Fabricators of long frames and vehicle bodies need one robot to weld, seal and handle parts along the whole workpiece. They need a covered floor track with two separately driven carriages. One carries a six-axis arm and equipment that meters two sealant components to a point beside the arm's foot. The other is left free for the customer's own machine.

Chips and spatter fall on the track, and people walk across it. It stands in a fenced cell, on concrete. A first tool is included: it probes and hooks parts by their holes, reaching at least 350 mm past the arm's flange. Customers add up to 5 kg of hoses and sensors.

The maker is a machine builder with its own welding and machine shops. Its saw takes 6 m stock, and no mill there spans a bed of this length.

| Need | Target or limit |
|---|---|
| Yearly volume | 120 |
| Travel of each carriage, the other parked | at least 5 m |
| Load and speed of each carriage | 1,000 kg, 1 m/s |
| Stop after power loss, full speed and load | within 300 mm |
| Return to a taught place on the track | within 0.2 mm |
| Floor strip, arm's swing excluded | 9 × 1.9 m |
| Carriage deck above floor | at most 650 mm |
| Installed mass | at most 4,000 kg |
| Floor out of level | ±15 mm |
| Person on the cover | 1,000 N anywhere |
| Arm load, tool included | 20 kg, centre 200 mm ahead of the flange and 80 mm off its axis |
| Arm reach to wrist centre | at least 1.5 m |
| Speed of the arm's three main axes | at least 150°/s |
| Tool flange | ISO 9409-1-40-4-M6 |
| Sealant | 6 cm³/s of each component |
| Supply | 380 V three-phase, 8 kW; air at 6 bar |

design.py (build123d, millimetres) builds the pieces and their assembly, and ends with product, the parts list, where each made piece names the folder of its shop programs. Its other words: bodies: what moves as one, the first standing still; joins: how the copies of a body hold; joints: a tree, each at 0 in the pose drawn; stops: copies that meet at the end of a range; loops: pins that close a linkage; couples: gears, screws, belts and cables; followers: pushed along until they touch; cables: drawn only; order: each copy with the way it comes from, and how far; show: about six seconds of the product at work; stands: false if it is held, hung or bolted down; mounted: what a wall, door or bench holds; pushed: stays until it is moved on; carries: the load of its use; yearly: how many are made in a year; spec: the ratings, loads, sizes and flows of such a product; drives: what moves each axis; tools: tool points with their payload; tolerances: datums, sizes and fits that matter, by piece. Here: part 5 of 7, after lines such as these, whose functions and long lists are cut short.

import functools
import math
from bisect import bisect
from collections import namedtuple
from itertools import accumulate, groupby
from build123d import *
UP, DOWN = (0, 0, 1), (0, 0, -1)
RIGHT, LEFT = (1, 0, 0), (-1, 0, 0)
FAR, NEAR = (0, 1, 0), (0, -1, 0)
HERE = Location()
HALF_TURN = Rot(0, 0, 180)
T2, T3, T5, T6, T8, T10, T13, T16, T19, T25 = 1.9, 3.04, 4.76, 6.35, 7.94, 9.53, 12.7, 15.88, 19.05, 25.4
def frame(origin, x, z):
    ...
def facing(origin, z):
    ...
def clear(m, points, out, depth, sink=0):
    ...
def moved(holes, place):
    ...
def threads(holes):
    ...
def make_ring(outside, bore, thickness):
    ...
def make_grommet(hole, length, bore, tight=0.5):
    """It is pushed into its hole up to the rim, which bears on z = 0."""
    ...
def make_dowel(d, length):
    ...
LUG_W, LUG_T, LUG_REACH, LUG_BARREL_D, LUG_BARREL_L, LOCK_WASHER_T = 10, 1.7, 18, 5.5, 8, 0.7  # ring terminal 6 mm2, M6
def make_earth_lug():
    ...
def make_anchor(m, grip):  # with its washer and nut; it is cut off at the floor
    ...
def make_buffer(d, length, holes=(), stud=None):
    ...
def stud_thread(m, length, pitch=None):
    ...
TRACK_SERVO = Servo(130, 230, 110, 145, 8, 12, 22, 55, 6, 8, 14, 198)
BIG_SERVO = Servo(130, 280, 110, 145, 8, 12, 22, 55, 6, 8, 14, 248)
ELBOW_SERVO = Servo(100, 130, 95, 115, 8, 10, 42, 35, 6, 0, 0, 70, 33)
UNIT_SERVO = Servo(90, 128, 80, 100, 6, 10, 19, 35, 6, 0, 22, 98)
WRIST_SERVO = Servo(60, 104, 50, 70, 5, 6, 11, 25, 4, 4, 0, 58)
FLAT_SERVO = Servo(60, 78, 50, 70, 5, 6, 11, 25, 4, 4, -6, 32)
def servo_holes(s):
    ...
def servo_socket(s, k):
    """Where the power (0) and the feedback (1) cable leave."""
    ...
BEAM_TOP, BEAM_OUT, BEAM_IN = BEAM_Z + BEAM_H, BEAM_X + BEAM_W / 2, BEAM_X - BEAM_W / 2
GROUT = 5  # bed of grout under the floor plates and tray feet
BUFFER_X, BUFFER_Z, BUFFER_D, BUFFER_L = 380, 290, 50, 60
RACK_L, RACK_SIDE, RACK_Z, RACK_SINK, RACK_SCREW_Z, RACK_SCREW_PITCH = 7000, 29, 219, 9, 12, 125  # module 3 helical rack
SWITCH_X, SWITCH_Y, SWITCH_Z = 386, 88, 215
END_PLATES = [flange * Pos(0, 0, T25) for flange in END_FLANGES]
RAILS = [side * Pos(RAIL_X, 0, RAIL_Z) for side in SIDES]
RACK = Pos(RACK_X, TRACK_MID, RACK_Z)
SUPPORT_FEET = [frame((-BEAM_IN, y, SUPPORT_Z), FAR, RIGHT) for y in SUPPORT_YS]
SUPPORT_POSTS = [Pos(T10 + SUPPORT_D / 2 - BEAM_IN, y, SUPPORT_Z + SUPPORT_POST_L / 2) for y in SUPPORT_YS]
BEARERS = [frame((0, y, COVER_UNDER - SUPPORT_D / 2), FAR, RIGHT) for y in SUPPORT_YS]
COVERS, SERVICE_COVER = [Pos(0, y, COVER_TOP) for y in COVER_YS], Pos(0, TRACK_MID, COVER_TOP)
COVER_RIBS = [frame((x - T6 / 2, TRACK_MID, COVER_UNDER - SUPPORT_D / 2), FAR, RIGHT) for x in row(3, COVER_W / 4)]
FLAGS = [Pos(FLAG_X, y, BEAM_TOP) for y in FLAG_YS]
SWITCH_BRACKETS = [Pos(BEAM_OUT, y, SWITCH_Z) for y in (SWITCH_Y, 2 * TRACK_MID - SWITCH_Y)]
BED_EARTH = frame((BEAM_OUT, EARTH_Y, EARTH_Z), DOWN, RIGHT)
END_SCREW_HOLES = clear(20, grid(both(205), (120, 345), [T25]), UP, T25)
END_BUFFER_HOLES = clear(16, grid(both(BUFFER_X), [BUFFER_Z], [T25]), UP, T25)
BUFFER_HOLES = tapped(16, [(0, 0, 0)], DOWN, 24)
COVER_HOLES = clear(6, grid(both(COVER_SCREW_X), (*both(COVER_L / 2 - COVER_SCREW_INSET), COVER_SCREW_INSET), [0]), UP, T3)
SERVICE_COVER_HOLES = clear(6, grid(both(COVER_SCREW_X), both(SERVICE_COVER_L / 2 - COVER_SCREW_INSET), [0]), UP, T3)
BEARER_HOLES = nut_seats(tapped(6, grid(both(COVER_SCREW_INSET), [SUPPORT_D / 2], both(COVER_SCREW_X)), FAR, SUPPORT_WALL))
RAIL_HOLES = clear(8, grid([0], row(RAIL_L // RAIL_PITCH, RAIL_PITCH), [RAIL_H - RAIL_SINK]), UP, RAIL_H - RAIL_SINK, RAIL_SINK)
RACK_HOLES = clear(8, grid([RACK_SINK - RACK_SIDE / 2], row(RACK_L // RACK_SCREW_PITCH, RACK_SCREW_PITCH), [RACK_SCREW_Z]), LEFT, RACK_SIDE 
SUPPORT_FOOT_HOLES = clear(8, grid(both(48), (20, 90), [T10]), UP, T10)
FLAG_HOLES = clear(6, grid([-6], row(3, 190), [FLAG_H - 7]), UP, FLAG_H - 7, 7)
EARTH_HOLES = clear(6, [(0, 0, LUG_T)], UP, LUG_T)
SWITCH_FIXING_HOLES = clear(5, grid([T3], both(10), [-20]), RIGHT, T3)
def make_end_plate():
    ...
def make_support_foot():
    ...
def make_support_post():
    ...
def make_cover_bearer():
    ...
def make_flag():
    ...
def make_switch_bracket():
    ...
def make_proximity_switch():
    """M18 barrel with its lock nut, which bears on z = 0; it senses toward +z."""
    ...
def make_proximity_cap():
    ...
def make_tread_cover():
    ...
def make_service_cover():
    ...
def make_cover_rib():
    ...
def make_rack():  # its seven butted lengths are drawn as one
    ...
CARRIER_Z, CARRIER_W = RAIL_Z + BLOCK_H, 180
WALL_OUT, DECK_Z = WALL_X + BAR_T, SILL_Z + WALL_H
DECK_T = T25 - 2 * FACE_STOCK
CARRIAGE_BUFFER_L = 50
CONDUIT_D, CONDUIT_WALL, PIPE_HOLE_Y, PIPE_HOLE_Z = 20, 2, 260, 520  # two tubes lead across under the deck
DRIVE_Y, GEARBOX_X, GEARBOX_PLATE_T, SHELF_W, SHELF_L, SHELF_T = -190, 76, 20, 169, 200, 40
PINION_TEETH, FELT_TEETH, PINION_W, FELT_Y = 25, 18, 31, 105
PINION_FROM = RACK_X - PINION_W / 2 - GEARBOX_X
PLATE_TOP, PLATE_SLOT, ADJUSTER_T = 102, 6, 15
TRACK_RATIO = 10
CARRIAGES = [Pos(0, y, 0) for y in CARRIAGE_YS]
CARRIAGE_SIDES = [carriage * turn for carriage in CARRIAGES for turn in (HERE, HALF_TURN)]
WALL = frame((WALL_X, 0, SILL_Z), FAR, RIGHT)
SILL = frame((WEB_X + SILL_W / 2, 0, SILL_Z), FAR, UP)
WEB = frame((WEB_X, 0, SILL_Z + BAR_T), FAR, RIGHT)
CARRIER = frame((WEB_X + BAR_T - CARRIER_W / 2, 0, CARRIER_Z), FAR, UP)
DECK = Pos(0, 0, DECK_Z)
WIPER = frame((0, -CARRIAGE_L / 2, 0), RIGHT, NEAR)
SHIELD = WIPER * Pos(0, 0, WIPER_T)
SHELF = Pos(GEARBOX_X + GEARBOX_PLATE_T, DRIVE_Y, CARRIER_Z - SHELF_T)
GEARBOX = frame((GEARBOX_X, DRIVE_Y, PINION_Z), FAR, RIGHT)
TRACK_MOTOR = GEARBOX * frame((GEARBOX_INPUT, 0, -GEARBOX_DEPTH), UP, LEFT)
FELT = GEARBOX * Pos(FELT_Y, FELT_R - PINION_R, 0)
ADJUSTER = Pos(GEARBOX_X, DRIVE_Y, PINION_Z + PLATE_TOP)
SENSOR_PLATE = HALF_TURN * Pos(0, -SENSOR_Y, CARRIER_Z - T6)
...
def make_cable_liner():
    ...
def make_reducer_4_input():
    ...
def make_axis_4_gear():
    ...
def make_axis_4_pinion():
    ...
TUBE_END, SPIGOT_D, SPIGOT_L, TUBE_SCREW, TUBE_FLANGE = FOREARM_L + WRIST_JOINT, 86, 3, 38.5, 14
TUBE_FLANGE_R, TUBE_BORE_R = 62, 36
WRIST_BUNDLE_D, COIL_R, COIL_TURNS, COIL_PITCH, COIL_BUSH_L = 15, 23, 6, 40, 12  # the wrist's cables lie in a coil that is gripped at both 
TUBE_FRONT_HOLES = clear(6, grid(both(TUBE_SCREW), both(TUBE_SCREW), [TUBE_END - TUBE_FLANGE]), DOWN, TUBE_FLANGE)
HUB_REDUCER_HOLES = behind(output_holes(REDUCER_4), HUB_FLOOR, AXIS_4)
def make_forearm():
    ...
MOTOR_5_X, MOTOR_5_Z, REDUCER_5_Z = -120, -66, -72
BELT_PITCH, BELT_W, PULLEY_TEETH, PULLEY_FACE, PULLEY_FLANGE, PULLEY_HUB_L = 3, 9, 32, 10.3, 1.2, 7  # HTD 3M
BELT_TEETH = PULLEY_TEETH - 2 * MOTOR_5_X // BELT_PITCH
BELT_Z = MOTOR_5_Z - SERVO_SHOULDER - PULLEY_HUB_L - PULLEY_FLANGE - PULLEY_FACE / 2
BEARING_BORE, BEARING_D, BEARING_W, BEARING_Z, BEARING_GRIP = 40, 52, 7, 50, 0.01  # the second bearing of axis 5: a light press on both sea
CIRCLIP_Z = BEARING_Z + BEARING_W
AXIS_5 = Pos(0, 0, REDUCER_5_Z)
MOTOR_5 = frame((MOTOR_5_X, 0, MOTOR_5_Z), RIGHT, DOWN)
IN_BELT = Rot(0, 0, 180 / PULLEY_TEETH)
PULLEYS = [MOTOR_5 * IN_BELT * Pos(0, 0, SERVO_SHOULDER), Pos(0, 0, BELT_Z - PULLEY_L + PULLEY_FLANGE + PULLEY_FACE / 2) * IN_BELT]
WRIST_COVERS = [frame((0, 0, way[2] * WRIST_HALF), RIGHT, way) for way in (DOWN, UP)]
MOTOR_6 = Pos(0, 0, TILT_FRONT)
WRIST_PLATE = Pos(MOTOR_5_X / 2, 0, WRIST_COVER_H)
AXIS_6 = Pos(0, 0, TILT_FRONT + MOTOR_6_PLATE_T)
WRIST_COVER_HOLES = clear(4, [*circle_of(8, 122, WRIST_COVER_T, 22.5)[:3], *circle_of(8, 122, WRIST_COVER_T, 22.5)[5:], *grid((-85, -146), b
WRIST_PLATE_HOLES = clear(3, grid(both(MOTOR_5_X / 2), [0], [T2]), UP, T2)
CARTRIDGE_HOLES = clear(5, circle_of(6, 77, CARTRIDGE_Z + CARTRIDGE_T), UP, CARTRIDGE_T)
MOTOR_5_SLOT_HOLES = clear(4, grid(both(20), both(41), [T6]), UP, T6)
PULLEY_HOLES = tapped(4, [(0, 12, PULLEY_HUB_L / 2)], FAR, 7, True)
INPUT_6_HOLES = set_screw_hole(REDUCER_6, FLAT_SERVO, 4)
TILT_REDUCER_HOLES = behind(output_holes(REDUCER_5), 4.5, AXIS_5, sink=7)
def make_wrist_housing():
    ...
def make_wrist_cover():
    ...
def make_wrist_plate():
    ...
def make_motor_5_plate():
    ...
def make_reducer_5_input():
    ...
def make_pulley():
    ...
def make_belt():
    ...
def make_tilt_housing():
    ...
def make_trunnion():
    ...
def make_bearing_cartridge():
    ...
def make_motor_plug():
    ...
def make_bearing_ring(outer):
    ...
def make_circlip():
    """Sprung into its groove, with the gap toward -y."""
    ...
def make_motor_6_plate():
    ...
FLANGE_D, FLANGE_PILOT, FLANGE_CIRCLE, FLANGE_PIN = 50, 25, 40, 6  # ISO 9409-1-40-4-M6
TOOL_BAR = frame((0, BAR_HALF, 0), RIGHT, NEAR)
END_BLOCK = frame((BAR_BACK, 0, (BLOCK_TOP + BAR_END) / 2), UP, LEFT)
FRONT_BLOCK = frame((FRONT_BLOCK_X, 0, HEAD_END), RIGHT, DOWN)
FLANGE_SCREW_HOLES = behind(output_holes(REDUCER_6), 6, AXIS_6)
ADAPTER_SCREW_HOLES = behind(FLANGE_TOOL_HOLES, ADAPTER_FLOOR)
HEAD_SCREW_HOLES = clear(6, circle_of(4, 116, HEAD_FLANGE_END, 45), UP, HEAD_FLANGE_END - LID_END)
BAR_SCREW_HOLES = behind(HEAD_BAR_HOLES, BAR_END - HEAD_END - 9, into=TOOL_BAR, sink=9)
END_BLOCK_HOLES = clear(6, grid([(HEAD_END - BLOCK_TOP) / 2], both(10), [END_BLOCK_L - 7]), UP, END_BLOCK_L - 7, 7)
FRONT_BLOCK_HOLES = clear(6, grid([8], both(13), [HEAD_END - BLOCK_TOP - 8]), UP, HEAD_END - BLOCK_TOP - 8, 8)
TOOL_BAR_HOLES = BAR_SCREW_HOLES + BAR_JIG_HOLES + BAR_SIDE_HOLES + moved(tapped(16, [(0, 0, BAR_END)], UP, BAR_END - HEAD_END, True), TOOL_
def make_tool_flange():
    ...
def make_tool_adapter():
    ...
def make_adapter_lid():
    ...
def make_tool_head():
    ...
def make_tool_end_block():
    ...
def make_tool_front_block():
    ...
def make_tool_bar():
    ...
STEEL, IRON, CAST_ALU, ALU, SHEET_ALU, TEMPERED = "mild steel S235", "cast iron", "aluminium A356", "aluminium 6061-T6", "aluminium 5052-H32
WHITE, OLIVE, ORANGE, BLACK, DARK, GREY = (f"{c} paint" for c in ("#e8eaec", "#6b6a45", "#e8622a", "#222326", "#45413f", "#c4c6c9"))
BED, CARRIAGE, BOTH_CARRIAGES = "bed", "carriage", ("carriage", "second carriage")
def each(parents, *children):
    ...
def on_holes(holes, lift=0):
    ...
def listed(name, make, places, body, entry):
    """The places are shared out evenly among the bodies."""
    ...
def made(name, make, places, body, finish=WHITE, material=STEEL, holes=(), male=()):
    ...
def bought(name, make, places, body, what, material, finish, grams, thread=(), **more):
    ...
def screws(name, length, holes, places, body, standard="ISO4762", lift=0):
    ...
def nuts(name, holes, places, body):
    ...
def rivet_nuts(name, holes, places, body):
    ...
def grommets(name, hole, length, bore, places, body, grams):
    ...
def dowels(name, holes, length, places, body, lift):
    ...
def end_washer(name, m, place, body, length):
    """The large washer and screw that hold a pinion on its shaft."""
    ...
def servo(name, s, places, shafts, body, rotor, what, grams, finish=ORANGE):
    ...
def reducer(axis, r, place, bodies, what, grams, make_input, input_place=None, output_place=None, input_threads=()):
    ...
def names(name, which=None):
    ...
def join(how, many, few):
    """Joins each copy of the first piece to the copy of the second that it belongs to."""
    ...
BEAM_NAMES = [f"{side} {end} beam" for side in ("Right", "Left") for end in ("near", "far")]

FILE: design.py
screws("Rail screw", 30, RAIL_HOLES, RAILS, BED)
bought("Rack", make_rack, [RACK], BED, "helical rack module 3, 29 x 29, matched set 7 x 1000, hardened and ground", "steel C45", "ground steel", round(5.7 * RACK_L))
screws("Rack screw", 35, RACK_HOLES, [RACK], BED)
made("Support foot", make_support_foot, SUPPORT_FEET, BED)
made("Support post", make_support_post, SUPPORT_POSTS, BED)
made("Cover bearer", make_cover_bearer, BEARERS, BED)
rivet_nuts("Bearer rivet nut", BEARER_HOLES, BEARERS, BED)
screws("Support screw", 20, SUPPORT_FOOT_HOLES, SUPPORT_FEET, BED)
made("Switch flag", make_flag, FLAGS, BED, "zinc steel")
screws("Flag screw", 25, FLAG_HOLES, FLAGS, BED)
made("Tread cover", make_tread_cover, COVERS, BED, "aluminium", SHEET_ALU)
made("Service cover", make_service_cover, [SERVICE_COVER], BED, "aluminium", SHEET_ALU)
made("Cover rib", make_cover_rib, COVER_RIBS, BED, "aluminium", SHEET_ALU)
screws("Cover screw", 16, [h for place in COVERS for h in moved(COVER_HOLES, place)] + moved(SERVICE_COVER_HOLES, SERVICE_COVER), [HERE], BED, "ISO7380")
made("End plate", make_end_plate, END_PLATES, BED)
listed("End plate washer", lambda: make_ring(37, 21, 3), each(END_PLATES, *on_holes(END_SCREW_HOLES)), BED, {"bought": "ISO7089 M20", "finish": "black steel"})
screws("End plate screw", 50, END_SCREW_HOLES, END_PLATES, BED, lift=3)
bought("End buffer", lambda: make_buffer(BUFFER_D, BUFFER_L, BUFFER_HOLES), each(END_PLATES, *[frame((*h.at[:2], 0), RIGHT, DOWN) for h in END_BUFFER_HOLES]), BED,
       "polyurethane buffer 50 x 60 with M16 insert", "rubber", "#c8202c rubber", 180, threads(BUFFER_HOLES))
screws("Buffer screw", 45, END_BUFFER_HOLES, END_PLATES, BED)
made("Switch bracket", make_switch_bracket, SWITCH_BRACKETS, BED, "zinc steel")
screws("Switch bracket screw", 10, SWITCH_FIXING_HOLES, SWITCH_BRACKETS, BED, "ISO7380")
OVERTRAVEL = "inductive overtravel switch M18 x 1, 24 V, 8 mm range"
SWITCH_THREAD = stud_thread(18, 28)
SWITCHES = each(SWITCH_BRACKETS, Pos(SWITCH_X - BEAM_OUT, 0, 0))
bought("Overtravel switch", make_proximity_switch, SWITCHES, BED, OVERTRAVEL, "brass", "nickel", 75, SWITCH_THREAD)
bought("Overtravel switch head", make_proximity_cap, SWITCHES, BED, OVERTRAVEL, "PBT", "#c8202c plastic", 5)
for side in range(2):
    halves = [f"{name}-1" for name in BEAM_NAMES[2 * side:2 * side + 2]]
    join("weld", halves[:1], halves[1:])
    for welded_on in ("Cross member", "End flange", names("Foot back")[side::2]):
        join("weld", welded_on, halves)
join("weld", "Foot back", "Cross member")
join("weld", "Foot sole", "Foot back")
join("weld", "Foot gusset", "Foot back")
join("weld", "Foot gusset", "Foot sole")
join("weld", "Support post", "Support foot")
join("weld", "Cover bearer", "Support post")
join("crimp", "Bearer rivet nut", "Cover bearer")
join("weld", "Cover rib", "Service cover")

# Carriages and their drives
PINIONS, TRACK_ROTORS, FELTS = ([f"{body} {part}" for body in BOTH_CARRIAGES] for part in ("pinion", "rotor", "felt pinion"))
GEARBOXES, TRACK_MOTORS = each(CARRIAGES, GEARBOX), each(CARRIAGES, TRACK_MOTOR)
PINION_PLACES = [place * meshed(PINION_TEETH, place.position.Y) for place in GEARBOXES]
FELT_PLACES = [place * meshed(FELT_TEETH, place.position.Y) for place in each(CARRIAGES, FELT)]
made("Carriage sill", make_carriage_sill, each(CARRIAGE_SIDES, SILL), BOTH_CARRIAGES)
made("Carriage web", make_carriage_web, each(CARRIAGE_SIDES, WEB), BOTH_CARRIAGES)
made("Carrier plate", make_carrier_plate, each(CARRIAGE_SIDES, CARRIER), BOTH_CARRIAGES)
made("Carriage wall", make_carriage_wall, each(CARRIAGE_SIDES, WALL), BOTH_CARRIAGES)
bought("Wall gland", make_wall_gland, each(CARRIAGE_SIDES, *on_holes(WALL_GLAND_HOLES)), BOTH_CARRIAGES, "split cable gland M32 x 1.5 for cables with plugs, with strain relief", "PA6", "black plastic", 36,
       stud_thread(32, 14))
CABLE_CLAMPS = each(CARRIAGE_SIDES, CABLE_CLAMP)
bought("Cable clamp", make_cable_clamp, CABLE_CLAMPS, BOTH_CARRIAGES, "split clamp block for three cables, with rubber inserts", "PP", "black plastic", 42)
screws("Cable clamp screw", 20, CABLE_CLAMP_HOLES, CABLE_CLAMPS, BOTH_CARRIAGES)
CROSS_CONDUITS = each(CARRIAGES, *CONDUITS)
made("Cross conduit", make_cross_conduit, CROSS_CONDUITS, BOTH_CARRIAGES, "aluminium", ALU)
grommets("Wall grommet", CONDUIT_D - 2 * CONDUIT_WALL, 10, 12, each(CROSS_CONDUITS, *[facing((0, 0, way[2] * WALL_OUT), way) for way in (UP, DOWN)]), BOTH_CARRIAGES, 2)
screws("Block screw", 40, CARRIER_BLOCK_HOLES, each(CARRIAGE_SIDES, CARRIER), BOTH_CARRIAGES)
made("Deck", make_deck, each(CARRIAGES, DECK), BOTH_CARRIAGES, OLIVE)
screws("Deck screw", 35, DECK_SCREW_HOLES, each(CARRIAGES, DECK), BOTH_CARRIAGES)
dowels("Deck dowel", DECK_DOWEL_HOLES, 40, each(CARRIAGES, DECK), BOTH_CARRIAGES, -DECK_T - 18)
made("Wiper", make_wiper, each(CARRIAGE_SIDES, WIPER), BOTH_CARRIAGES, "black rubber", "rubber NBR")
made("End shield", make_end_shield, each(CARRIAGE_SIDES, SHIELD), BOTH_CARRIAGES)
screws("Shield screw", 20, SHIELD_HOLES, each(CARRIAGE_SIDES, SHIELD), BOTH_CARRIAGES, "ISO7380")
bought("Carriage buffer", lambda: make_buffer(BUFFER_D, CARRIAGE_BUFFER_L, stud=(10, 26)), each(CARRIAGE_SIDES[1:3], *on_holes(CARRIAGE_BUFFER_HOLES)), BOTH_CARRIAGES,
       "rubber buffer 50 x 50 with M10 stud", "rubber", "black rubber", 150, stud_thread(10, 26))
made("Drive shelf", make_drive_shelf, each(CARRIAGES, SHELF), BOTH_CARRIAGES, "blackened steel")
screws("Shelf screw", 45, CARRIER_SHELF_HOLES, each(CARRIAGES, CARRIER), BOTH_CARRIAGES)
made("Gearbox plate", make_gearbox_plate, GEARBOXES, BOTH_CARRIAGES, "blackened steel")
screws("Gearbox plate screw", 40, PLATE_SLOT_HOLES, GEARBOXES, BOTH_CARRIAGES)
made("Backlash block", make_backlash_block, each(CARRIAGES, ADJUSTER), BOTH_CARRIAGES, "blackened steel")
screws("Backlash block screw", 25, ADJUSTER_FIXING_HOLES, each(CARRIAGES, ADJUSTER), BOTH_CARRIAGES)
screws("Backlash screw", 35, ADJUSTER_SET_HOLES, each(CARRIAGES, ADJUSTER), BOTH_CARRIAGES, "ISO4026", CARRIER_Z + 35 - ADJUSTER.position.Z - ADJUSTER_T)
TRACK_GEARBOX = f"right-angle planetary gearbox 115, {TRACK_RATIO} to 1, 140 N m, peak 280 N m"
bought("Track gearbox", make_gearbox, GEARBOXES, BOTH_CARRIAGES, TRACK_GEARBOX, "steel and aluminium", "grey steel", 10500, threads(GEARBOX_HOLES + GEARBOX_MOTOR_HOLES))
bought("Track gearbox input", make_gearbox_input, TRACK_MOTORS, TRACK_ROTORS, TRACK_GEARBOX, "alloy steel", "bright steel", 1150)
bought("Track gearbox output", make_gearbox_output, PINION_PLACES, PINIONS, TRACK_GEARBOX, "alloy steel", "bright steel", 2000, threads(GEARBOX_END_HOLES))
screws("Gearbox screw", 25, GEARBOX_SCREW_HOLES, GEARBOXES, BOTH_CARRIAGES)
servo("Track motor", TRACK_SERVO, TRACK_MOTORS, TRACK_MOTORS, BOTH_CARRIAGES, TRACK_ROTORS, "3 kW, 9.6 N m, peak 29 N m, 3000 rpm, 24 V brake 16 N m", 12500, BLACK)
screws("Track motor screw", 25, servo_holes(TRACK_SERVO), TRACK_MOTORS, BOTH_CARRIAGES)
bought("Track pinion", make_track_pinion, PINION_PLACES, PINIONS, "helical pinion module 3, 25 teeth, bore 32 with keyway, hardened and ground", "steel 16MnCr5", "ground steel", 980)
PINION_ENDS = each(PINION_PLACES, Pos(0, 0, PINION_FROM + PINION_W))
bought("Track pinion washer", make_pinion_washer, PINION_ENDS, PINIONS, f"countersunk shaft end washer 40 x {PINION_WASHER_T} for M12", "steel", "zinc steel", 60)
screws("Track pinion screw, thread lock", 30, PINION_WASHER_HOLES, PINION_ENDS, PINIONS, "ISO10642")
OILER = "felt lubricating pinion module 3, 18 teeth, on its M10 oil axle"
bought("Felt pinion", make_felt_pinion, FELT_PLACES, FELTS, OILER, "felt", "#d8d0b8 felt", 25)
bought("Felt pinion axle", make_felt_axle, each(CARRIAGES, FELT * Pos(0, 0, GEARBOX_PLATE_T)), BOTH_CARRIAGES, OILER, "steel", "zinc steel", 63, stud_thread(10, 16))
made("Sensor plate", make_sensor_plate, each(CARRIAGES, SENSOR_PLATE), BOTH_CARRIAGES, "zinc steel")
screws("Sensor plate screw", 20, SENSOR_FIXING_HOLES, each(CARRIAGES, SENSOR_PLATE), BOTH_CARRIAGES)
SENSORS = each(each(CARRIAGES, SENSOR_PLATE), *on_holes(SENSOR_HOLES))
bought("Reference switch", make_proximity_switch, SENSORS, BOTH_CARRIAGES, "inductive reference and limit switch M18 x 1, 24 V, 12 mm range", "brass", "nickel", 75, SWITCH_THREAD)
RANGERS = [carriage * bracket for carriage, bracket in zip(CARRIAGES, RANGER_BRACKETS)]
made("Distance sensor bracket", make_distance_sensor_bracket, RANGERS, BOTH_CARRIAGES, "zinc steel")
screws("Distance sensor bracket screw", 12, RANGER_FIXING_HOLES, RANGERS, BOTH_CARRIAGES)
bought("Distance sensor", make_proximity_switch, each(RANGERS, *on_holes(RANGER_HOLES)), BOTH_CARRIAGES, "laser distance sensor M18 x 1, 24 V, 0.03 to 1.5 m, two switching outputs", "brass", "nickel", 75,
       SWITCH_THREAD)
DISTRIBUTORS = each(CARRIAGE_SIDES, DISTRIBUTOR)
bought("Oil distributor", make_oil_distributor, DISTRIBUTORS, BOTH_CARRIAGES, "metering oil distributor, four outlets for 4 mm tube", "brass", "brass", 160, threads(DISTRIBUTOR_HOLES))
screws("Distributor screw", 35, CARRIER_OIL_HOLES, each(CARRIAGE_SIDES, CARRIER), BOTH_CARRIAGES)
made("Pump bracket", make_pump_bracket, each(CARRIAGES, PUMP_BRACKET), BOTH_CARRIAGES)
screws("Pump bracket screw, thread lock", 25, PUMP_WALL_HOLES, each(CARRIAGES, PUMP_BRACKET), BOTH_CARRIAGES)
LUBRICATOR = "electric lubricating pump 24 V 18 W with 2 litre tank"
bought("Lubricator", make_pump_head, each(CARRIAGES, PUMP), BOTH_CARRIAGES, LUBRICATOR, "ABS", "#f0b428 plastic", 2000, threads(PUMP_HOLES))
bought("Lubricator tank", make_pump_tank, each(CARRIAGES, PUMP), BOTH_CARRIAGES, LUBRICATOR, "PC", "#5b6a74 plastic", 1800)
screws("Lubricator screw", 20, PUMP_SCREW_HOLES, each(CARRIAGES, PUMP_BRACKET), BOTH_CARRIAGES)
SENSOR_BOXES = each(CARRIAGES, HALF_TURN * PUMP_BRACKET)
bought("Sensor box", make_sensor_box, SENSOR_BOXES, BOTH_CARRIAGES, "passive sensor distribution box, four ports, 24 V", "PA6", "#45413f plastic", 260)
screws("Sensor box screw", 20, SENSOR_BOX_HOLES, SENSOR_BOXES, BOTH_CARRIAGES)
EARTHS, EARTHED = [*each(CARRIAGES, CARRIAGE_EARTH), BED_EARTH], (*BOTH_CARRIAGES, BED)
bought("Earth lug", make_earth_lug, EARTHS, EARTHED, "bare ring terminal 6 mm2, M6", "copper, tinned", "tin", 2.1)
bought("Earth washer", lambda: make_ring(11, 6.4, LOCK_WASHER_T), each(EARTHS, *on_holes(EARTH_HOLES)), EARTHED, "serrated lock washer M6", "spring steel", "zinc steel", 0.3)
screws("Earth screw", 12, EARTH_HOLES, EARTHS, EARTHED, lift=LOCK_WASHER_T)
join("press", "Wall grommet", "Cross conduit")
join("weld", "Carriage web", "Carriage sill")
join("weld", "Carriage wall", "Carriage sill")
join("weld", "Carrier plate", "Carriage web")

# Trays and drag chains
MOVING_BRACKETS = [carriage * bracket for carriage, bracket in zip(CARRIAGES, CHAIN_BRACKETS)]
MOVING_ENDS = [links[-1] for links in LINKS]
LINK_BODIES = [[BED if k < CHAIN_RESTING_LINKS[c] else f"chain {c + 1} link {k + 1}" for k in range(len(links) - 1)] for c, links in enumerate(LINKS)]
DRAG_CHAIN = f"drag chain 250 x 75 inside, pitch {CHAIN_PITCH}, radius {CHAIN_R}, no back bend, unsupported length 3.5 m, with end brackets and strain relief combs"
made("Tray foot", make_tray_foot, TRAY_FEET, BED)
bought("Tray anchor", lambda: make_anchor(12, T6 + GROUT), each(TRAY_FEET, *on_holes(TRAY_ANCHOR_HOLES)), BED, "anchor bolt M12 with nut and washer", "steel", "zinc steel", 45, stud_thread(12, T6 + GROUT))
made("Tray", make_tray, TRAYS[0], BED)
made("Far tray", make_far_tray, TRAYS[1], BED)
screws("Tray screw", 10, [h for holes, places in zip(TRAY_SCREW_HOLES, TRAYS) for place in places for h in moved(holes, place)], [HERE], BED, "ISO7380")
bought("Supply socket block", make_socket_block, each(TRAY_ENDS, SOCKET_BLOCK), BED, "multi-pole socket block for servo, signal and air lines", "aluminium", "grey paint", 900)
screws("Socket block screw", 20, SOCKET_BLOCK_HOLES, each(TRAY_ENDS, SOCKET_BLOCK), BED)
made("Chain bracket", make_chain_bracket, MOVING_BRACKETS, BOTH_CARRIAGES)
screws("Chain bracket screw, thread lock", 30, BRACKET_WALL_HOLES, MOVING_BRACKETS, BOTH_CARRIAGES)
bought("Chain fixed end", make_chain_fixed_end, FIXED_ENDS, BED, DRAG_CHAIN, "PA6-GF30", "#25282c plastic", 700)
bought("Chain link", make_chain_link, [place for links in LINKS for place in links[:-1]], sum(LINK_BODIES, []), DRAG_CHAIN, "PA6-GF30", "#25282c plastic", 650)
bought("Chain moving end", make_chain_moving_end, MOVING_ENDS, BOTH_CARRIAGES, DRAG_CHAIN, "PA6-GF30", "#25282c plastic", 750)
screws("Fixed end screw", 16, FIXED_END_HOLES, FIXED_ENDS, BED)
nuts("Tray nut", TRAY_NUT_HOLES, TRAY_ENDS, BED)
screws("Moving end screw", 16, MOVING_END_HOLES, MOVING_ENDS, BOTH_CARRIAGES)
made("Chain hood", make_chain_hood, each(MOVING_BRACKETS, HOOD), BOTH_CARRIAGES)
screws("Hood screw", 12, HOOD_HOLES, each(MOVING_BRACKETS, HOOD), BOTH_CARRIAGES, "ISO7380")


# Riser, frame and process equipment
def aboard(*places):
    return each(CARRIAGES[:1], *places)


made("Riser base", make_riser_base, aboard(RISER_BASE), CARRIAGE, BLACK)
made("Riser shell", make_riser_shell, aboard(*RISER_SHELLS), CARRIAGE, BLACK)
made("Riser top", make_riser_top, aboard(RISER_TOP), CARRIAGE, BLACK)
screws("Riser screw", 40, RISER_SCREW_HOLES, aboard(RISER_BASE), CARRIAGE)
dowels("Riser dowel", RISER_DOWEL_HOLES, 40, aboard(RISER_BASE), CARRIAGE, -41)
dowels("Base dowel", ARM_DOWEL_HOLES, 30, aboard(RISER_TOP), CARRIAGE, -18)
made("Frame sill", make_frame_sill, aboard(*FRAME_SILLS), CARRIAGE)
made("Frame post", make_frame_post, aboard(*FRAME_POSTS), CARRIAGE)
made("Frame top", make_frame_top, aboard(*FRAME_TOPS), CARRIAGE)
rivet_nuts("Frame rivet nut", FRAME_NUT_HOLES, aboard(*FRAME_TOPS), CARRIAGE)
made("Frame brace", make_frame_brace, aboard(*BRACES), CARRIAGE)
made("Frame pad", make_frame_pad, aboard(*PADS), CARRIAGE)
made("Pad rib", make_pad_rib, each(aboard(*PADS), *PAD_RIBS), CARRIAGE)
screws("Pad screw", 35, PAD_HOLES, aboard(*PADS), CARRIAGE)
TUBE_ENDS = [place * facing((0, 0, way[2] * length / 2), way) for places, length in ((FRAME_SILLS, FRAME_SILL_L), (FRAME_TOPS, FRAME_TOP_L)) for place in places for way in (UP, DOWN)]
bought("Tube plug", make_tube_plug, aboard(*TUBE_ENDS), CARRIAGE, "tube plug 50 x 50", "LDPE", "#e8eaec plastic", 14)
made("Post", make_post, aboard(*POSTS), CARRIAGE, "aluminium", "aluminium 6063-T6")
made("Short post", make_short_post, aboard(SHORT_POST), CARRIAGE, "aluminium", "aluminium 6063-T6")
made("Post gusset", make_post_gusset, aboard(*GUSSETS), CARRIAGE)
made("Post strap", make_post_strap, aboard(SHORT_GUSSET), CARRIAGE)

POST_FIXINGS = aboard(*each(GUSSETS, *on_holes(GUSSET_POST_HOLES)), *each([SHORT_GUSSET], *on_holes(SHORT_GUSSET_HOLES[:1])))
TUBE_FIXINGS = aboard(*each(GUSSETS, *on_holes(GUSSET_TUBE_HOLES)), *each([SHORT_GUSSET], *on_holes(SHORT_GUSSET_HOLES[1:])))
bought("Slot nut", make_slot_nut, each(POST_FIXINGS, Pos(0, 0, -T8 - 4)), CARRIAGE, "slot nut 8 M6", "steel", "zinc steel", 12, threads(SLOT_NUT_HOLES))
screws("Post screw", 16, clear(6, [(0, 0, 0)], UP, T8), POST_FIXINGS, CARRIAGE)
screws("Gusset screw", 25, clear(6, [(0, 0, 0)], UP, T8), TUBE_FIXINGS, CARRIAGE)
made("Unit plate", make_unit_plate, aboard(*UNIT_PLATES), CARRIAGE, "aluminium", ALU)
screws("Unit plate screw", 20, UNIT_FRAME_HOLES, aboard(*UNIT_PLATES), CARRIAGE)
in_units = functools.partial(each, aboard(*UNITS))
PUMP_SHAFTS, UNIT_ROTORS = ([f"{part} {k + 1}" for k in range(len(UNITS))] for part in ("pump", "pump rotor"))
made("Bulkhead", make_bulkhead, in_units(*BULKHEADS), CARRIAGE, "aluminium", ALU)
screws("Bulkhead screw", 25, UNIT_SCREW_HOLES, aboard(*UNIT_PLATES), CARRIAGE)
made("Unit roof", make_unit_roof, in_units(UNIT_ROOF), CARRIAGE, "aluminium", ALU)
screws("Unit roof screw", 20, ROOF_SCREW_HOLES, in_units(UNIT_ROOF), CARRIAGE, "ISO10642")
servo("Pump motor", UNIT_SERVO, in_units(UNIT_MOTOR), in_units(UNIT_MOTOR), CARRIAGE, UNIT_ROTORS, "750 W, 2.4 N m, peak 7.2 N m, 3000 rpm", 3400, BLACK)
screws("Pump motor screw", 20, servo_holes(UNIT_SERVO), in_units(UNIT_MOTOR), CARRIAGE)
PUMP_GEARBOX = f"planetary gearbox 110, {UNIT_RATIO} to 1, 100 N m, peak 160 N m"
bought("Pump gearbox", make_unit_gearbox, in_units(UNIT_GEARBOX), CARRIAGE, PUMP_GEARBOX, "steel and aluminium", "grey steel", 3800, threads(UNIT_GEARBOX_HOLES + UNIT_MOTOR_HOLES))
bought("Pump gearbox input", make_unit_gearbox_input, in_units(UNIT_MOTOR), UNIT_ROTORS, PUMP_GEARBOX, "alloy steel", "bright steel", 300)
bought("Pump gearbox output", lambda: make_unit_shaft(1), in_units(UNIT_GEARBOX), PUMP_SHAFTS, PUMP_GEARBOX, "alloy steel", "bright steel", 580)
screws("Pump gearbox screw", 30, UNIT_GEARBOX_SCREW_HOLES, in_units(UNIT_GEARBOX), CARRIAGE)
bought("Pump coupling", make_coupling, in_units(COUPLING), PUMP_SHAFTS, f"bellows coupling {COUPLING_D} x {COUPLING_L}, bores {UNIT_SHAFT} with keyways, 60 N m, peak 120 N m", "aluminium and steel", "aluminium", 350,
       threads(COUPLING_HOLES))
screws("Coupling set screw", 16, COUPLING_HOLES, in_units(COUPLING), PUMP_SHAFTS, "ISO4026", -0.5)
METERING_PUMP = "gear metering pump, 3 cm3 a turn, 100 bar, with relief valve"
bought("Metering pump", make_gear_pump, in_units(GEAR_PUMP), CARRIAGE, METERING_PUMP, "stainless steel", "grey steel", 7600, threads(GEAR_PUMP_HOLES))
bought("Metering pump shaft", lambda: make_unit_shaft(-1), in_units(GEAR_PUMP), PUMP_SHAFTS, METERING_PUMP, "stainless steel", "bright steel", 580)
screws("Metering pump screw", 30, GEAR_PUMP_SCREW_HOLES, in_units(GEAR_PUMP), CARRIAGE)
bought("Cartridge retainer", make_cartridge_retainer, in_units(RETAINER), CARRIAGE, "pressure retainer for a 2 litre sealant cartridge, 7 bar", "aluminium", "aluminium", 1300, stud_thread(25, 14))
OUTLET_VALVES, PRESSURE_SENSORS = ([unit * port for unit, port in zip(aboard(*UNITS), ports)] for ports in (OUTLETS, OUTLETS[::-1]))
bought("Outlet valve", make_outlet_valve, OUTLET_VALVES, CARRIAGE, "air-operated needle valve, shut by its spring, 200 bar", "stainless steel", "stainless steel", 420, stud_thread(18, 12))
bought("Pressure sensor", make_pressure_sensor, PRESSURE_SENSORS, CARRIAGE, "flush pressure sensor 160 bar, 24 V", "stainless steel", "stainless steel", 130, stud_thread(18, 12))
bought("Conduit clamp", lambda: make_harness_clamp(26, 24, 66, CONDUIT_CLAMP_HOLES), in_units(CONDUIT_CLAMP)[1:], CARRIAGE, "split conduit clamp for 26, on a foot", "PP", "black plastic", 30)
screws("Conduit clamp screw", 20, CONDUIT_CLAMP_HOLES, in_units(CONDUIT_CLAMP)[1:], CARRIAGE)
JUNCTION = "junction box 165 x 390 with two 500 V motor sockets, and five M12 plugs for 24 V"
bought("Junction box", make_junction_box, aboard(BOX_PLATE), CARRIAGE, JUNCTION, "aluminium", GREY, 5200)
bought("Junction box sockets", make_box_sockets, aboard(BOX_PLATE), CARRIAGE, JUNCTION, "PA6", "black plastic", 120)
bought("Junction box plug", make_box_plug, aboard(*[BOX_PLATE * Pos(*p) for p in BOX_PLUGS]), CARRIAGE, JUNCTION, "PA6", "#3fae5a plastic", 18)
screws("Junction box screw", 16, BOX_FIXING_HOLES, aboard(BOX_PLATE), CARRIAGE)
made("Valve plate", make_valve_plate, aboard(VALVE_PLATE), CARRIAGE, DARK)
screws("Valve plate screw", 16, VALVE_PLATE_SCREW_HOLES, aboard(VALVE_PLATE), CARRIAGE)
VALVES = "valve terminal, five 5/2 solenoid valves 24 V, with bus node"
bought("Valve terminal", make_valve_terminal, aboard(VALVE_PLATE), CARRIAGE, VALVES, "aluminium", DARK, 2100, threads(VALVE_FIXING_HOLES))
bought("Valve terminal node", make_valve_node, aboard(VALVE_PLATE), CARRIAGE, VALVES, "PA6", "#c4c6c9 plastic", 400)
screws("Valve terminal screw", 16, VALVE_SCREW_HOLES, aboard(VALVE_PLATE), CARRIAGE, "ISO7380")
join("weld", "Riser shell", "Riser base")
join("weld", "Riser shell", "Riser top")
join("press", "Deck dowel", "Deck")
join("press", "Riser dowel", "Riser base")
join("press", "Base dowel", "Riser top")
join("weld", "Frame post", "Frame sill")
join("weld", "Frame post", "Frame top")
join("weld", "Frame brace", "Frame top")
join("weld", "Frame brace", names("Frame post")[2::3])
join("weld", "Frame pad", "Frame sill")
join("weld", "Pad rib", "Frame pad")
join("crimp", "Frame rivet nut", "Frame top")
join("press", "Tube plug", names("Frame sill") + names("Frame top"))

# Arm: base and turret
PLATE_PLACE = ARM * BASE_PLATE
made("Base", make_base, [ARM], CARRIAGE, ORANGE, IRON)
screws("Base screw", 60, BASE_FOOT_HOLES, [ARM], CARRIAGE)
made("Cable tube", make_cable_tube, [ARM], CARRIAGE, "bright steel", "steel C45")
bought("Cable tube bush", lambda: make_grommet(TUBE_BORE, 12, 39, 0.1), each([ARM], *TUBE_BUSHES), CARRIAGE, "push-in cable bush for a 42 tube, bore 39, with rounded mouth", "PA6", "white plastic", 4)
bought("Base harness clamp", lambda: make_harness_clamp(38, BASE_PAD_Z - BUNDLE_Z, 120, BASE_CLAMP_HOLES), [ARM * BASE_CLAMP], CARRIAGE, "split harness clamp for a bundle of 38, on a foot", "PP",
       "black plastic", 60)
screws("Base harness clamp screw", 20, BASE_CLAMP_HOLES, [ARM * BASE_CLAMP], CARRIAGE)
made("Stop dog", make_stop_dog, [ARM * STOP_DOG], "stop dog", "blackened steel", TEMPERED)
made("Dog keeper", make_dog_keeper, [ARM * DOG_KEEPER], CARRIAGE, "zinc steel")
screws("Dog keeper screw", 20, KEEPER_HOLES, [ARM * DOG_KEEPER], CARRIAGE, "ISO10642")
made("Service plate", make_service_plate, [ARM * SERVICE_PLATE], CARRIAGE, BLACK)
screws("Service plate screw", 12, SERVICE_SCREW_HOLES, [ARM * SERVICE_PLATE], CARRIAGE, "ISO7380")
bought("Brake release unit", make_brake_release_unit, [ARM * SERVICE_PLATE], CARRIAGE, "brake release unit, six push buttons 24 V 2 A", "PA6", "#c4c6c9 plastic", 140, threads(BRAKE_UNIT_HOLES))
bought("Backup battery", make_backup_battery, [ARM * SERVICE_PLATE], CARRIAGE, "encoder battery pack 3.6 V 8.5 Ah, lithium thionyl chloride, fused, with plug", "ABS", "black plastic", 85,
       threads(BATTERY_HOLES))
screws("Service unit screw", 12, SERVICE_UNIT_HOLES, [ARM * SERVICE_PLATE], CARRIAGE, "ISO7380")
bought("Purge elbow", make_purge_elbow, each([ARM], *on_holes(PURGE_HOLES)), CARRIAGE, "push-in elbow M10 for 8 mm tube, with blanking plug", "brass", "nickel", 34, stud_thread(10, 8))
made("Connector plate", make_connector_plate, [PLATE_PLACE], CARRIAGE, BLACK)
screws("Connector plate screw, thread lock", 16, BASE_PLATE_SCREW_HOLES, [PLATE_PLACE], CARRIAGE)
bought("Base connector", make_connector, each([PLATE_PLACE], *CONNECTORS), CARRIAGE, "heavy-duty connector 10B, keyed, with hood, 20 contacts 500 V 16 A and 12 for signals", "aluminium", BLACK, 420)
screws("Connector screw", 10, CONNECTOR_HOLES, each([PLATE_PLACE], *CONNECTORS), CARRIAGE)
bought("Conduit gland", make_conduit_gland, each([PLATE_PLACE], *on_holes(GLAND_HOLES)), CARRIAGE, "conduit gland M25 x 1.5", "brass", "nickel", 190, stud_thread(25, 10))
bought("Board standoff", make_standoff, each([PLATE_PLACE], *on_holes(STANDOFF_HOLES)), CARRIAGE, "brass board spacer with stud, M3, 20 long", "brass", "brass", 4.3,
       stud_thread(3, 6) + threads(STANDOFF_TOP_HOLES))
made("Encoder board", make_encoder_board, [PLATE_PLACE * BOARD], CARRIAGE, "green", "FR4")
screws("Board screw", 6, [h._replace(m=3) for h in BOARD_HOLES], [PLATE_PLACE * BOARD], CARRIAGE)
reducer(1, REDUCER_1, ARM * AXIS_1, ("turret", CARRIAGE, "centre gear"), "hollow cycloidal reducer 120C, 1176 N m, tilting moment 3920 N m", (11500, 6000, 3800), make_centre_gear)
screws("Axis 1 output screw", 35, BASE_REDUCER_HOLES, [ARM], CARRIAGE)
made("Turret", make_turret, [ARM], "turret", ORANGE, IRON)
bought("Axis 1 seal", make_shaft_seal, [ARM * frame((0, 0, SEAL_Z + SEAL_W + 0.5), RIGHT, DOWN)], "turret", "rotary shaft seal 50 x 72 x 8, type A, nbr", "rubber", "black rubber", 37)
CHEEK_GROMMETS = [ARM * facing((x, y, z), way) for (x, z), y, way in ((HARNESS_NEAR, CHEEK_NEAR, NEAR), (HARNESS_FAR, CHEEK_FAR, FAR))]
grommets("Harness grommet", HARNESS_HOLE_D, 8, SLEEVE_D, [*CHEEK_GROMMETS, LOWER * facing((HARNESS_X, 0, LOWER_NEAR), DOWN)], ("turret", "turret", "lower arm"), 7)
screws("Axis 1 grease plug", 25, GREASE_HOLES, [ARM], "turret")  # set with thread sealant
screws("Axis 2 grease plug", 8, GREASE_2_HOLES, [ARM], "turret")  # set with thread sealant
screws("Blanking screw", 8, BLANKED_HOLES, [ARM], "turret")
made("Stop pin", make_stop_pin, [ARM * STOP_PIN], "turret", "blackened steel", TEMPERED)
BIG_MOTOR = "2.8 kW, 9 N m, peak 27 N m, 4500 rpm, 24 V brake 16 N m"
servo("Axis 1 motor", BIG_SERVO, [ARM * MOTOR_1], [ARM * PINION_1], "turret", "rotor 1", BIG_MOTOR, 12500)
screws("Axis 1 motor screw", 25, servo_holes(BIG_SERVO), [ARM * MOTOR_1], "turret")
made("Axis 1 pinion", make_axis_1_pinion, [ARM * PINION_1], "rotor 1", "bright steel", TEMPERED)
end_washer("Axis 1 pinion", 8, [ARM * PINION_1 * Pos(0, 0, BIG_SERVO.reach + 0.5)], "rotor 1", 16)
reducer(2, REDUCER_2, ARM * AXIS_2, ("turret", "lower arm", "rotor 2"), "cycloidal reducer 125N, 1225 N m", (8000, 5900, 1100), lambda: make_reducer_input(REDUCER_2, BIG_SERVO, INPUT_2_HOLES),
        output_place=LOWER * Pos(0, 0, -REDUCER_2.rise))
screws("Axis 2 input screw", 65, INPUT_2_HOLES, [ARM * AXIS_2], "rotor 2")
servo("Axis 2 motor", BIG_SERVO, [ARM * MOTOR_2], [ARM * MOTOR_2], "turret", "rotor 2", BIG_MOTOR, 12500)
screws("Axis 2 motor screw", 25, servo_holes(BIG_SERVO), [ARM * MOTOR_2], "turret")
join("press", "Cable tube", "Base")
join("press", "Cable tube bush", "Cable tube")
join("press", "Stop pin", "Turret")
join("press", "Axis 1 seal", "Turret")
join("press", "Harness grommet", ["Turret-1", "Lower arm-1"])

# Arm: lower arm
made("Lower arm", make_lower_arm, [LOWER], "lower arm", ORANGE, IRON)
screws("Axis 2 output screw", 35, HUB_SCREW_HOLES[0], [LOWER], "lower arm")
screws("Axis 3 output screw", 30, HUB_SCREW_HOLES[1], [LOWER], "lower arm")
made("Elbow cable tube", make_elbow_cable_tube, [LOWER * ELBOW_TUBE], "lower arm", "aluminium", ALU)
bought("Elbow tube bush", lambda: make_grommet(ELBOW_TUBE_BORE, 5, BUNDLE_D + 1, 0.1), each([LOWER], *ELBOW_TUBE_BUSHES), "lower arm",
       f"push-in cable bush for a {ELBOW_TUBE_BORE} tube, bore {BUNDLE_D + 1}, with rounded mouth", "PA6", "white plastic", 1.2)
join("press", "Elbow cable tube", "Lower arm")  # with retaining compound
join("press", "Elbow tube bush", ["Lower arm-1", "Elbow cable tube-1"])
made("Shoulder hub cover", make_shoulder_hub_cover, [LOWER * HUB_COVERS[0]], "lower arm", ORANGE)
made("Elbow hub cover", make_elbow_hub_cover, [LOWER * HUB_COVERS[1]], "lower arm", ORANGE)
screws("Hub cover screw", 10, [h for holes, place in zip(HUB_COVER_HOLES, HUB_COVERS) for h in moved(holes, place)], [LOWER], "lower arm", "ISO7380")
made("Harness plate", make_harness_plate, each([LOWER], *CLAMP_PLATES), "lower arm", "zinc steel")
screws("Harness plate screw", 10, CLAMP_PLATE_HOLES, each([LOWER], *CLAMP_PLATES), "lower arm", "ISO10642")
bought("Arm harness clamp", lambda: make_harness_clamp(SLEEVE_D, LOWER_BUNDLE_Z - LOWER_PAD_Z, SLEEVE_D + 8, ARM_CLAMP_HOLES), each(each([LOWER], *CLAMP_PLATES), ARM_CLAMP), "lower arm",
       "split harness clamp for a bundle of 26, on a post", "PP", "black plastic", 36, threads(ARM_CLAMP_HOLES))
screws("Arm harness clamp screw", 10, CLAMP_SCREW_HOLES, each([LOWER], *CLAMP_PLATES), "lower arm", "ISO10642")
made("Hose holder", make_hose_holder, [LOWER * HOLDER], "lower arm", GREY)
screws("Hose holder screw, thread lock", 16, HOLDER_FIXING_HOLES, [LOWER * HOLDER], "lower arm")
bought("Hose clamp", make_hose_clamp, [LOWER * HOLDER_BLOCK], "lower arm", "block clamp for 16 mm hose", "PP", "black plastic", 70)
screws("Hose clamp screw", 35, HOLDER_BLOCK_HOLES, [LOWER * HOLDER_BLOCK], "lower arm")
bought("Arm buffer", lambda: make_buffer(ARM_BUFFER_D, ARM_BUFFER_L, stud=(8, 10)), [LOWER * LOWER_BUFFER, ELBOW * ELBOW_BUFFER, ARM * HORN_BUFFER], ("lower arm", "upper arm", "turret"),
       f"rubber buffer {ARM_BUFFER_D} x {ARM_BUFFER_L} with M8 stud", "rubber", "black rubber", 28, stud_thread(8, 10))

# Arm: elbow and forearm
made("Elbow housing", make_elbow_housing, [ELBOW], "upper arm", ORANGE, CAST_ALU)
grommets("Elbow grommet", ELBOW_HARNESS_D, 10, BUNDLE_D, [ELBOW * facing((*ELBOW_HARNESS, WELL_Z), DOWN)], "upper arm", 7)
screws("Axis 3 grease plug", 8, GREASE_3_HOLES, [ELBOW], "upper arm")  # set with thread sealant
bought("Stop roller", make_stop_roller, [ELBOW * ROLLER], "upper arm", f"stop roller {ROLLER_D} x {ROLLER_L} for M16, polyurethane on a steel core", "steel and polyurethane", "black rubber", 330)
screws("Stop roller screw", 70, ROLLER_HOLES, [ELBOW * ROLLER], "upper arm")
reducer(3, REDUCER_3, ELBOW * AXIS_3, ("upper arm", "lower arm", "rotor 3"), "hollow-shaft cycloidal reducer 170, bore 33, 420 N m, peak 1050 N m", (4900, 2300, 850), lambda: make_reducer_input(REDUCER_3, ELBOW_SERVO, INPUT_3_HOLES),
        ELBOW * INPUT_3, LOWER * Pos(LOWER_ARM_L, 0, -REDUCER_3.rise), threads(INPUT_3_HOLES))
screws("Axis 3 input set screw", 5, INPUT_3_HOLES, [ELBOW * INPUT_3], "rotor 3", "ISO4026", -1)
listed("Axis 3 input O-ring", make_o_ring, [ELBOW * INPUT_3_SEAL], "rotor 3", {"bought": f"ORING {O_RING_BORE}x{O_RING_CORD}", "material": "rubber NBR", "finish": "black rubber"})
servo("Axis 3 motor", ELBOW_SERVO, [ELBOW * MOTOR_3], [ELBOW * MOTOR_3], "upper arm", "rotor 3", "1.2 kW, hollow shaft with bore 33, 3.8 N m, peak 11.4 N m, 4500 rpm, 24 V brake 6 N m", 4600, BLACK)
screws("Axis 3 motor screw", 20, servo_holes(ELBOW_SERVO), [ELBOW * MOTOR_3], "upper arm")
made("Motor cover", make_motor_cover, [ELBOW * MOTOR_COVER], "upper arm", ORANGE, CAST_ALU)
screws("Motor cover screw", 25, MOTOR_COVER_HOLES, [ELBOW * MOTOR_COVER], "upper arm")
made("Rear cover", make_rear_cover, [ELBOW * REAR_COVER], "upper arm", ORANGE, ALU)
screws("Rear cover screw", 16, REAR_COVER_HOLES, [ELBOW * REAR_COVER], "upper arm")
made("Dress plate", make_dress_plate, [ELBOW * DRESS_PLATE], "upper arm", GREY)
screws("Dress plate screw, thread lock", 20, DRESS_PLATE_SCREW_HOLES, [ELBOW * DRESS_PLATE], "upper arm")
bought("Dress ring", make_dress_ring, [ELBOW * DRESS_RING], "upper arm", "conduit guide ring, bore 88", "PA6", "black plastic", 380)
screws("Dress ring screw", 16, DRESS_RING_HOLES, [ELBOW * DRESS_RING], "upper arm")
made("Gear case", make_gear_case, [FOREARM], "upper arm", ORANGE, ALU)
screws("Gear case screw", 30, GEAR_CASE_SCREW_HOLES, [FOREARM], "upper arm")
made("Cable liner", make_cable_liner, [FOREARM], "upper arm", "white plastic", "acetal (POM)")
grommets("Liner grommet", LINER_BORE, 12, WRIST_BUNDLE_D, [FOREARM * facing((0, 0, LINER_START), DOWN)], "upper arm", 8)
bought("Axis 4 seal", make_hub_seal, [FOREARM * Pos(0, 0, SEAL_4_Z)], "upper arm", "rotary shaft seal 40 x 47 x 4, type G, nbr", "rubber", "black rubber", 4)
screws("Axis 4 grease plug", 10, GREASE_4_HOLES, [FOREARM], "upper arm", "ISO4026", -2.5)  # set with thread sealant
reducer(4, REDUCER_4, FOREARM * AXIS_4, ("upper arm", "forearm", "input 4"), "strain wave reducer, hollow unit 32, 76 N m, bore 36", (3060, 1060, 240), make_reducer_4_input,
        input_threads=threads(INPUT_4_HOLES))
made("Axis 4 gear", make_axis_4_gear, [FOREARM * AXIS_4], "input 4", "bright steel", TEMPERED)
screws("Axis 4 gear screw", 16, AXIS_4_GEAR_HOLES, [FOREARM * AXIS_4], "input 4")
WRIST_MOTOR = "400 W, 1.27 N m, peak 3.8 N m, 6000 rpm, 24 V brake 1.5 N m"
servo("Axis 4 motor", WRIST_SERVO, [FOREARM * MOTOR_4], [FOREARM * PINION_4], "upper arm", "rotor 4", WRIST_MOTOR, 1500, BLACK)
screws("Axis 4 motor screw", 12, servo_holes(WRIST_SERVO), [FOREARM * MOTOR_4], "upper arm")
made("Axis 4 pinion", make_axis_4_pinion, [FOREARM * PINION_4], "rotor 4", "bright steel", TEMPERED)
end_washer("Axis 4 pinion", 4, [FOREARM * PINION_4 * Pos(0, 0, WRIST_SERVO.reach + 0.5)], "rotor 4", 8)
made("Forearm", make_forearm, [FOREARM], "forearm", ORANGE, CAST_ALU)
screws("Axis 4 output screw", 25, HUB_REDUCER_HOLES, [FOREARM], "forearm")
screws("Forearm screw", 25, TUBE_FRONT_HOLES, [FOREARM], "forearm")
bought("Coil bush", lambda: make_ring(2 * TUBE_BORE_R + 0.5, WRIST_BUNDLE_D, COIL_BUSH_L), [FOREARM * Pos(0, 0, TUBE_END - COIL_BUSH_L)], "forearm",
       f"split rubber cable bush for a {2 * TUBE_BORE_R} bore, {COIL_BUSH_L} long, bore {WRIST_BUNDLE_D}", "rubber", "black rubber", 56)
join("press", "Elbow grommet", "Elbow housing")
join("snap", "Cable liner", "Gear case")
join("press", "Liner grommet", "Cable liner")
join("press", "Axis 4 seal", "Gear case")
join("press", "Coil bush", "Forearm")

# Arm: wrist and tool
BEARING = "thin section bearing 40 x 52 x 7, radial, clearance C3, sealed, 3.4 kN"
made("Wrist housing", make_wrist_housing, [WRIST], "forearm", ORANGE, CAST_ALU)
made("Wrist cover", make_wrist_cover, each([WRIST], *WRIST_COVERS), "forearm", ORANGE, CAST_ALU)
screws("Wrist cover screw", 10, WRIST_COVER_HOLES, each([WRIST], *WRIST_COVERS), "forearm", "ISO7380")
WRIST_PLATES = each(each([WRIST], *WRIST_COVERS), WRIST_PLATE)
made("Wrist plate", make_wrist_plate, WRIST_PLATES, "forearm", "aluminium", SHEET_ALU)
screws("Wrist plate screw", 6, WRIST_PLATE_HOLES, WRIST_PLATES, "forearm", "ISO7380")
reducer(5, REDUCER_5, WRIST * AXIS_5, ("forearm", "tilt", "input 5"), "strain wave reducer, hat unit 25, 63 N m", (950, 420, 40), make_reducer_5_input, WRIST * AXIS_5 * IN_BELT, TILT * AXIS_5)

servo("Axis 5 motor", WRIST_SERVO, [WRIST * MOTOR_5], [WRIST * MOTOR_5 * IN_BELT], "forearm", "rotor 5", WRIST_MOTOR, 1500, BLACK)
screws("Axis 5 motor screw", 12, servo_holes(WRIST_SERVO), [WRIST * MOTOR_5], "forearm")
made("Motor 5 plate", make_motor_5_plate, [WRIST * MOTOR_5], "forearm", "zinc steel")
screws("Motor 5 plate screw", 12, MOTOR_5_SLOT_HOLES, [WRIST * MOTOR_5], "forearm")
bought("Timing pulley", make_pulley, each([WRIST], *PULLEYS), ("rotor 5", "input 5"), f"timing pulley HTD 3M, {PULLEY_TEETH} teeth, 9 mm belt, bore 11, keyway", "aluminium 6061", "aluminium", 27, threads(PULLEY_HOLES))
screws("Pulley set screw", 6, PULLEY_HOLES, each([WRIST], *PULLEYS), ("rotor 5", "input 5"), "ISO4026", -0.5)
bought("Timing belt", make_belt, [WRIST * Pos(MOTOR_5_X / 2, 0, BELT_Z)], "forearm", f"timing belt HTD 3M, 9 wide, endless, {BELT_TEETH * BELT_PITCH} long", "rubber", "black rubber", 7, flexible=True)
made("Tilt housing", make_tilt_housing, [TILT], "tilt", "aluminium", ALU)
screws("Axis 5 output screw", 12, TILT_REDUCER_HOLES, [TILT], "tilt")
made("Trunnion", make_trunnion, [TILT], "tilt", "bright steel", "steel C45")
made("Bearing cartridge", make_bearing_cartridge, [WRIST], "forearm", "bright steel", "steel C45")
screws("Cartridge screw", 16, CARTRIDGE_HOLES, [WRIST], "forearm")
bought("Wrist bearing outer ring", lambda: make_bearing_ring(True), [WRIST * Pos(0, 0, BEARING_Z)], "forearm", BEARING, "bearing steel", "ground steel", 18)
bought("Wrist bearing inner ring", lambda: make_bearing_ring(False), [WRIST * Pos(0, 0, BEARING_Z)], "tilt", BEARING, "bearing steel", "ground steel", 15)
bought("Wrist circlip", make_circlip, [TILT * Pos(0, 0, CIRCLIP_Z)], "tilt", "shaft circlip DIN 471 40 x 1.75, groove 37.5 x 1.85", "spring steel", "blackened spring steel", 6.01)
made("Motor 6 plate", make_motor_6_plate, [TOOL], "tilt", "aluminium", ALU)
servo("Axis 6 motor", FLAT_SERVO, [TOOL * MOTOR_6], [TOOL * MOTOR_6], "tilt", "rotor 6", "200 W, short frame, 0.64 N m, peak 1.9 N m, 6000 rpm, 24 V brake 0.8 N m", 1000, BLACK)
MOTOR_6_PLUGS = [TOOL * MOTOR_6 * facing(servo_socket(FLAT_SERVO, k), FAR) for k in range(2)]  # they go in through the trunnion once the motor is home
bought("Axis 6 motor plug", make_motor_plug, MOTOR_6_PLUGS, "tilt", "keyed push-pull plug, 8 across", "brass", "nickel", 5)
screws("Axis 6 motor screw", 12, servo_holes(FLAT_SERVO), [TOOL * MOTOR_6], "tilt")
reducer(6, REDUCER_6, TOOL * AXIS_6, ("tilt", "flange", "rotor 6"), "strain wave reducer, hat unit 20, 25 N m", (330, 500, 60), lambda: make_reducer_input(REDUCER_6, FLAT_SERVO, INPUT_6_HOLES),
        input_threads=threads(INPUT_6_HOLES))
screws("Axis 6 input set screw", 6, INPUT_6_HOLES, [TOOL * AXIS_6], "rotor 6", "ISO4026", -0.5)
made("Tool flange", make_tool_flange, [TOOL], "flange", "bright steel", "steel C45")
screws("Axis 6 output screw", 12, FLANGE_SCREW_HOLES, [TOOL], "flange")
listed("Flange dowel", lambda: make_dowel(FLANGE_PIN, 16), [TOOL * Pos(FLANGE_CIRCLE / 2, 0, FLANGE_L - 7)], "flange", {"bought": "ISO2338 6x16"})
made("Tool adapter", make_tool_adapter, [TOOL], "flange", "aluminium", ALU)
screws("Adapter screw", 25, ADAPTER_SCREW_HOLES, [TOOL], "flange")
made("Adapter lid", make_adapter_lid, [TOOL], "flange", "black anodised aluminium", ALU)
made("Tool head", make_tool_head, [TOOL], "flange", "aluminium", ALU)
screws("Tool head screw", 30, HEAD_SCREW_HOLES, [TOOL], "flange")
made("Tool bar", make_tool_bar, [TOOL * TOOL_BAR], "flange", "aluminium", ALU, TOOL_BAR_HOLES)
screws("Tool bar screw", 35, BAR_SCREW_HOLES, [TOOL * TOOL_BAR], "flange")
made("Tool end block", make_tool_end_block, [TOOL * END_BLOCK], "flange", "aluminium", ALU)
screws("End block screw", 40, END_BLOCK_HOLES, [TOOL * END_BLOCK], "flange")
made("Tool front block", make_tool_front_block, [TOOL * FRONT_BLOCK], "flange", "grey anodised aluminium", ALU)
screws("Front block screw", 35, FRONT_BLOCK_HOLES, [TOOL * FRONT_BLOCK], "flange")
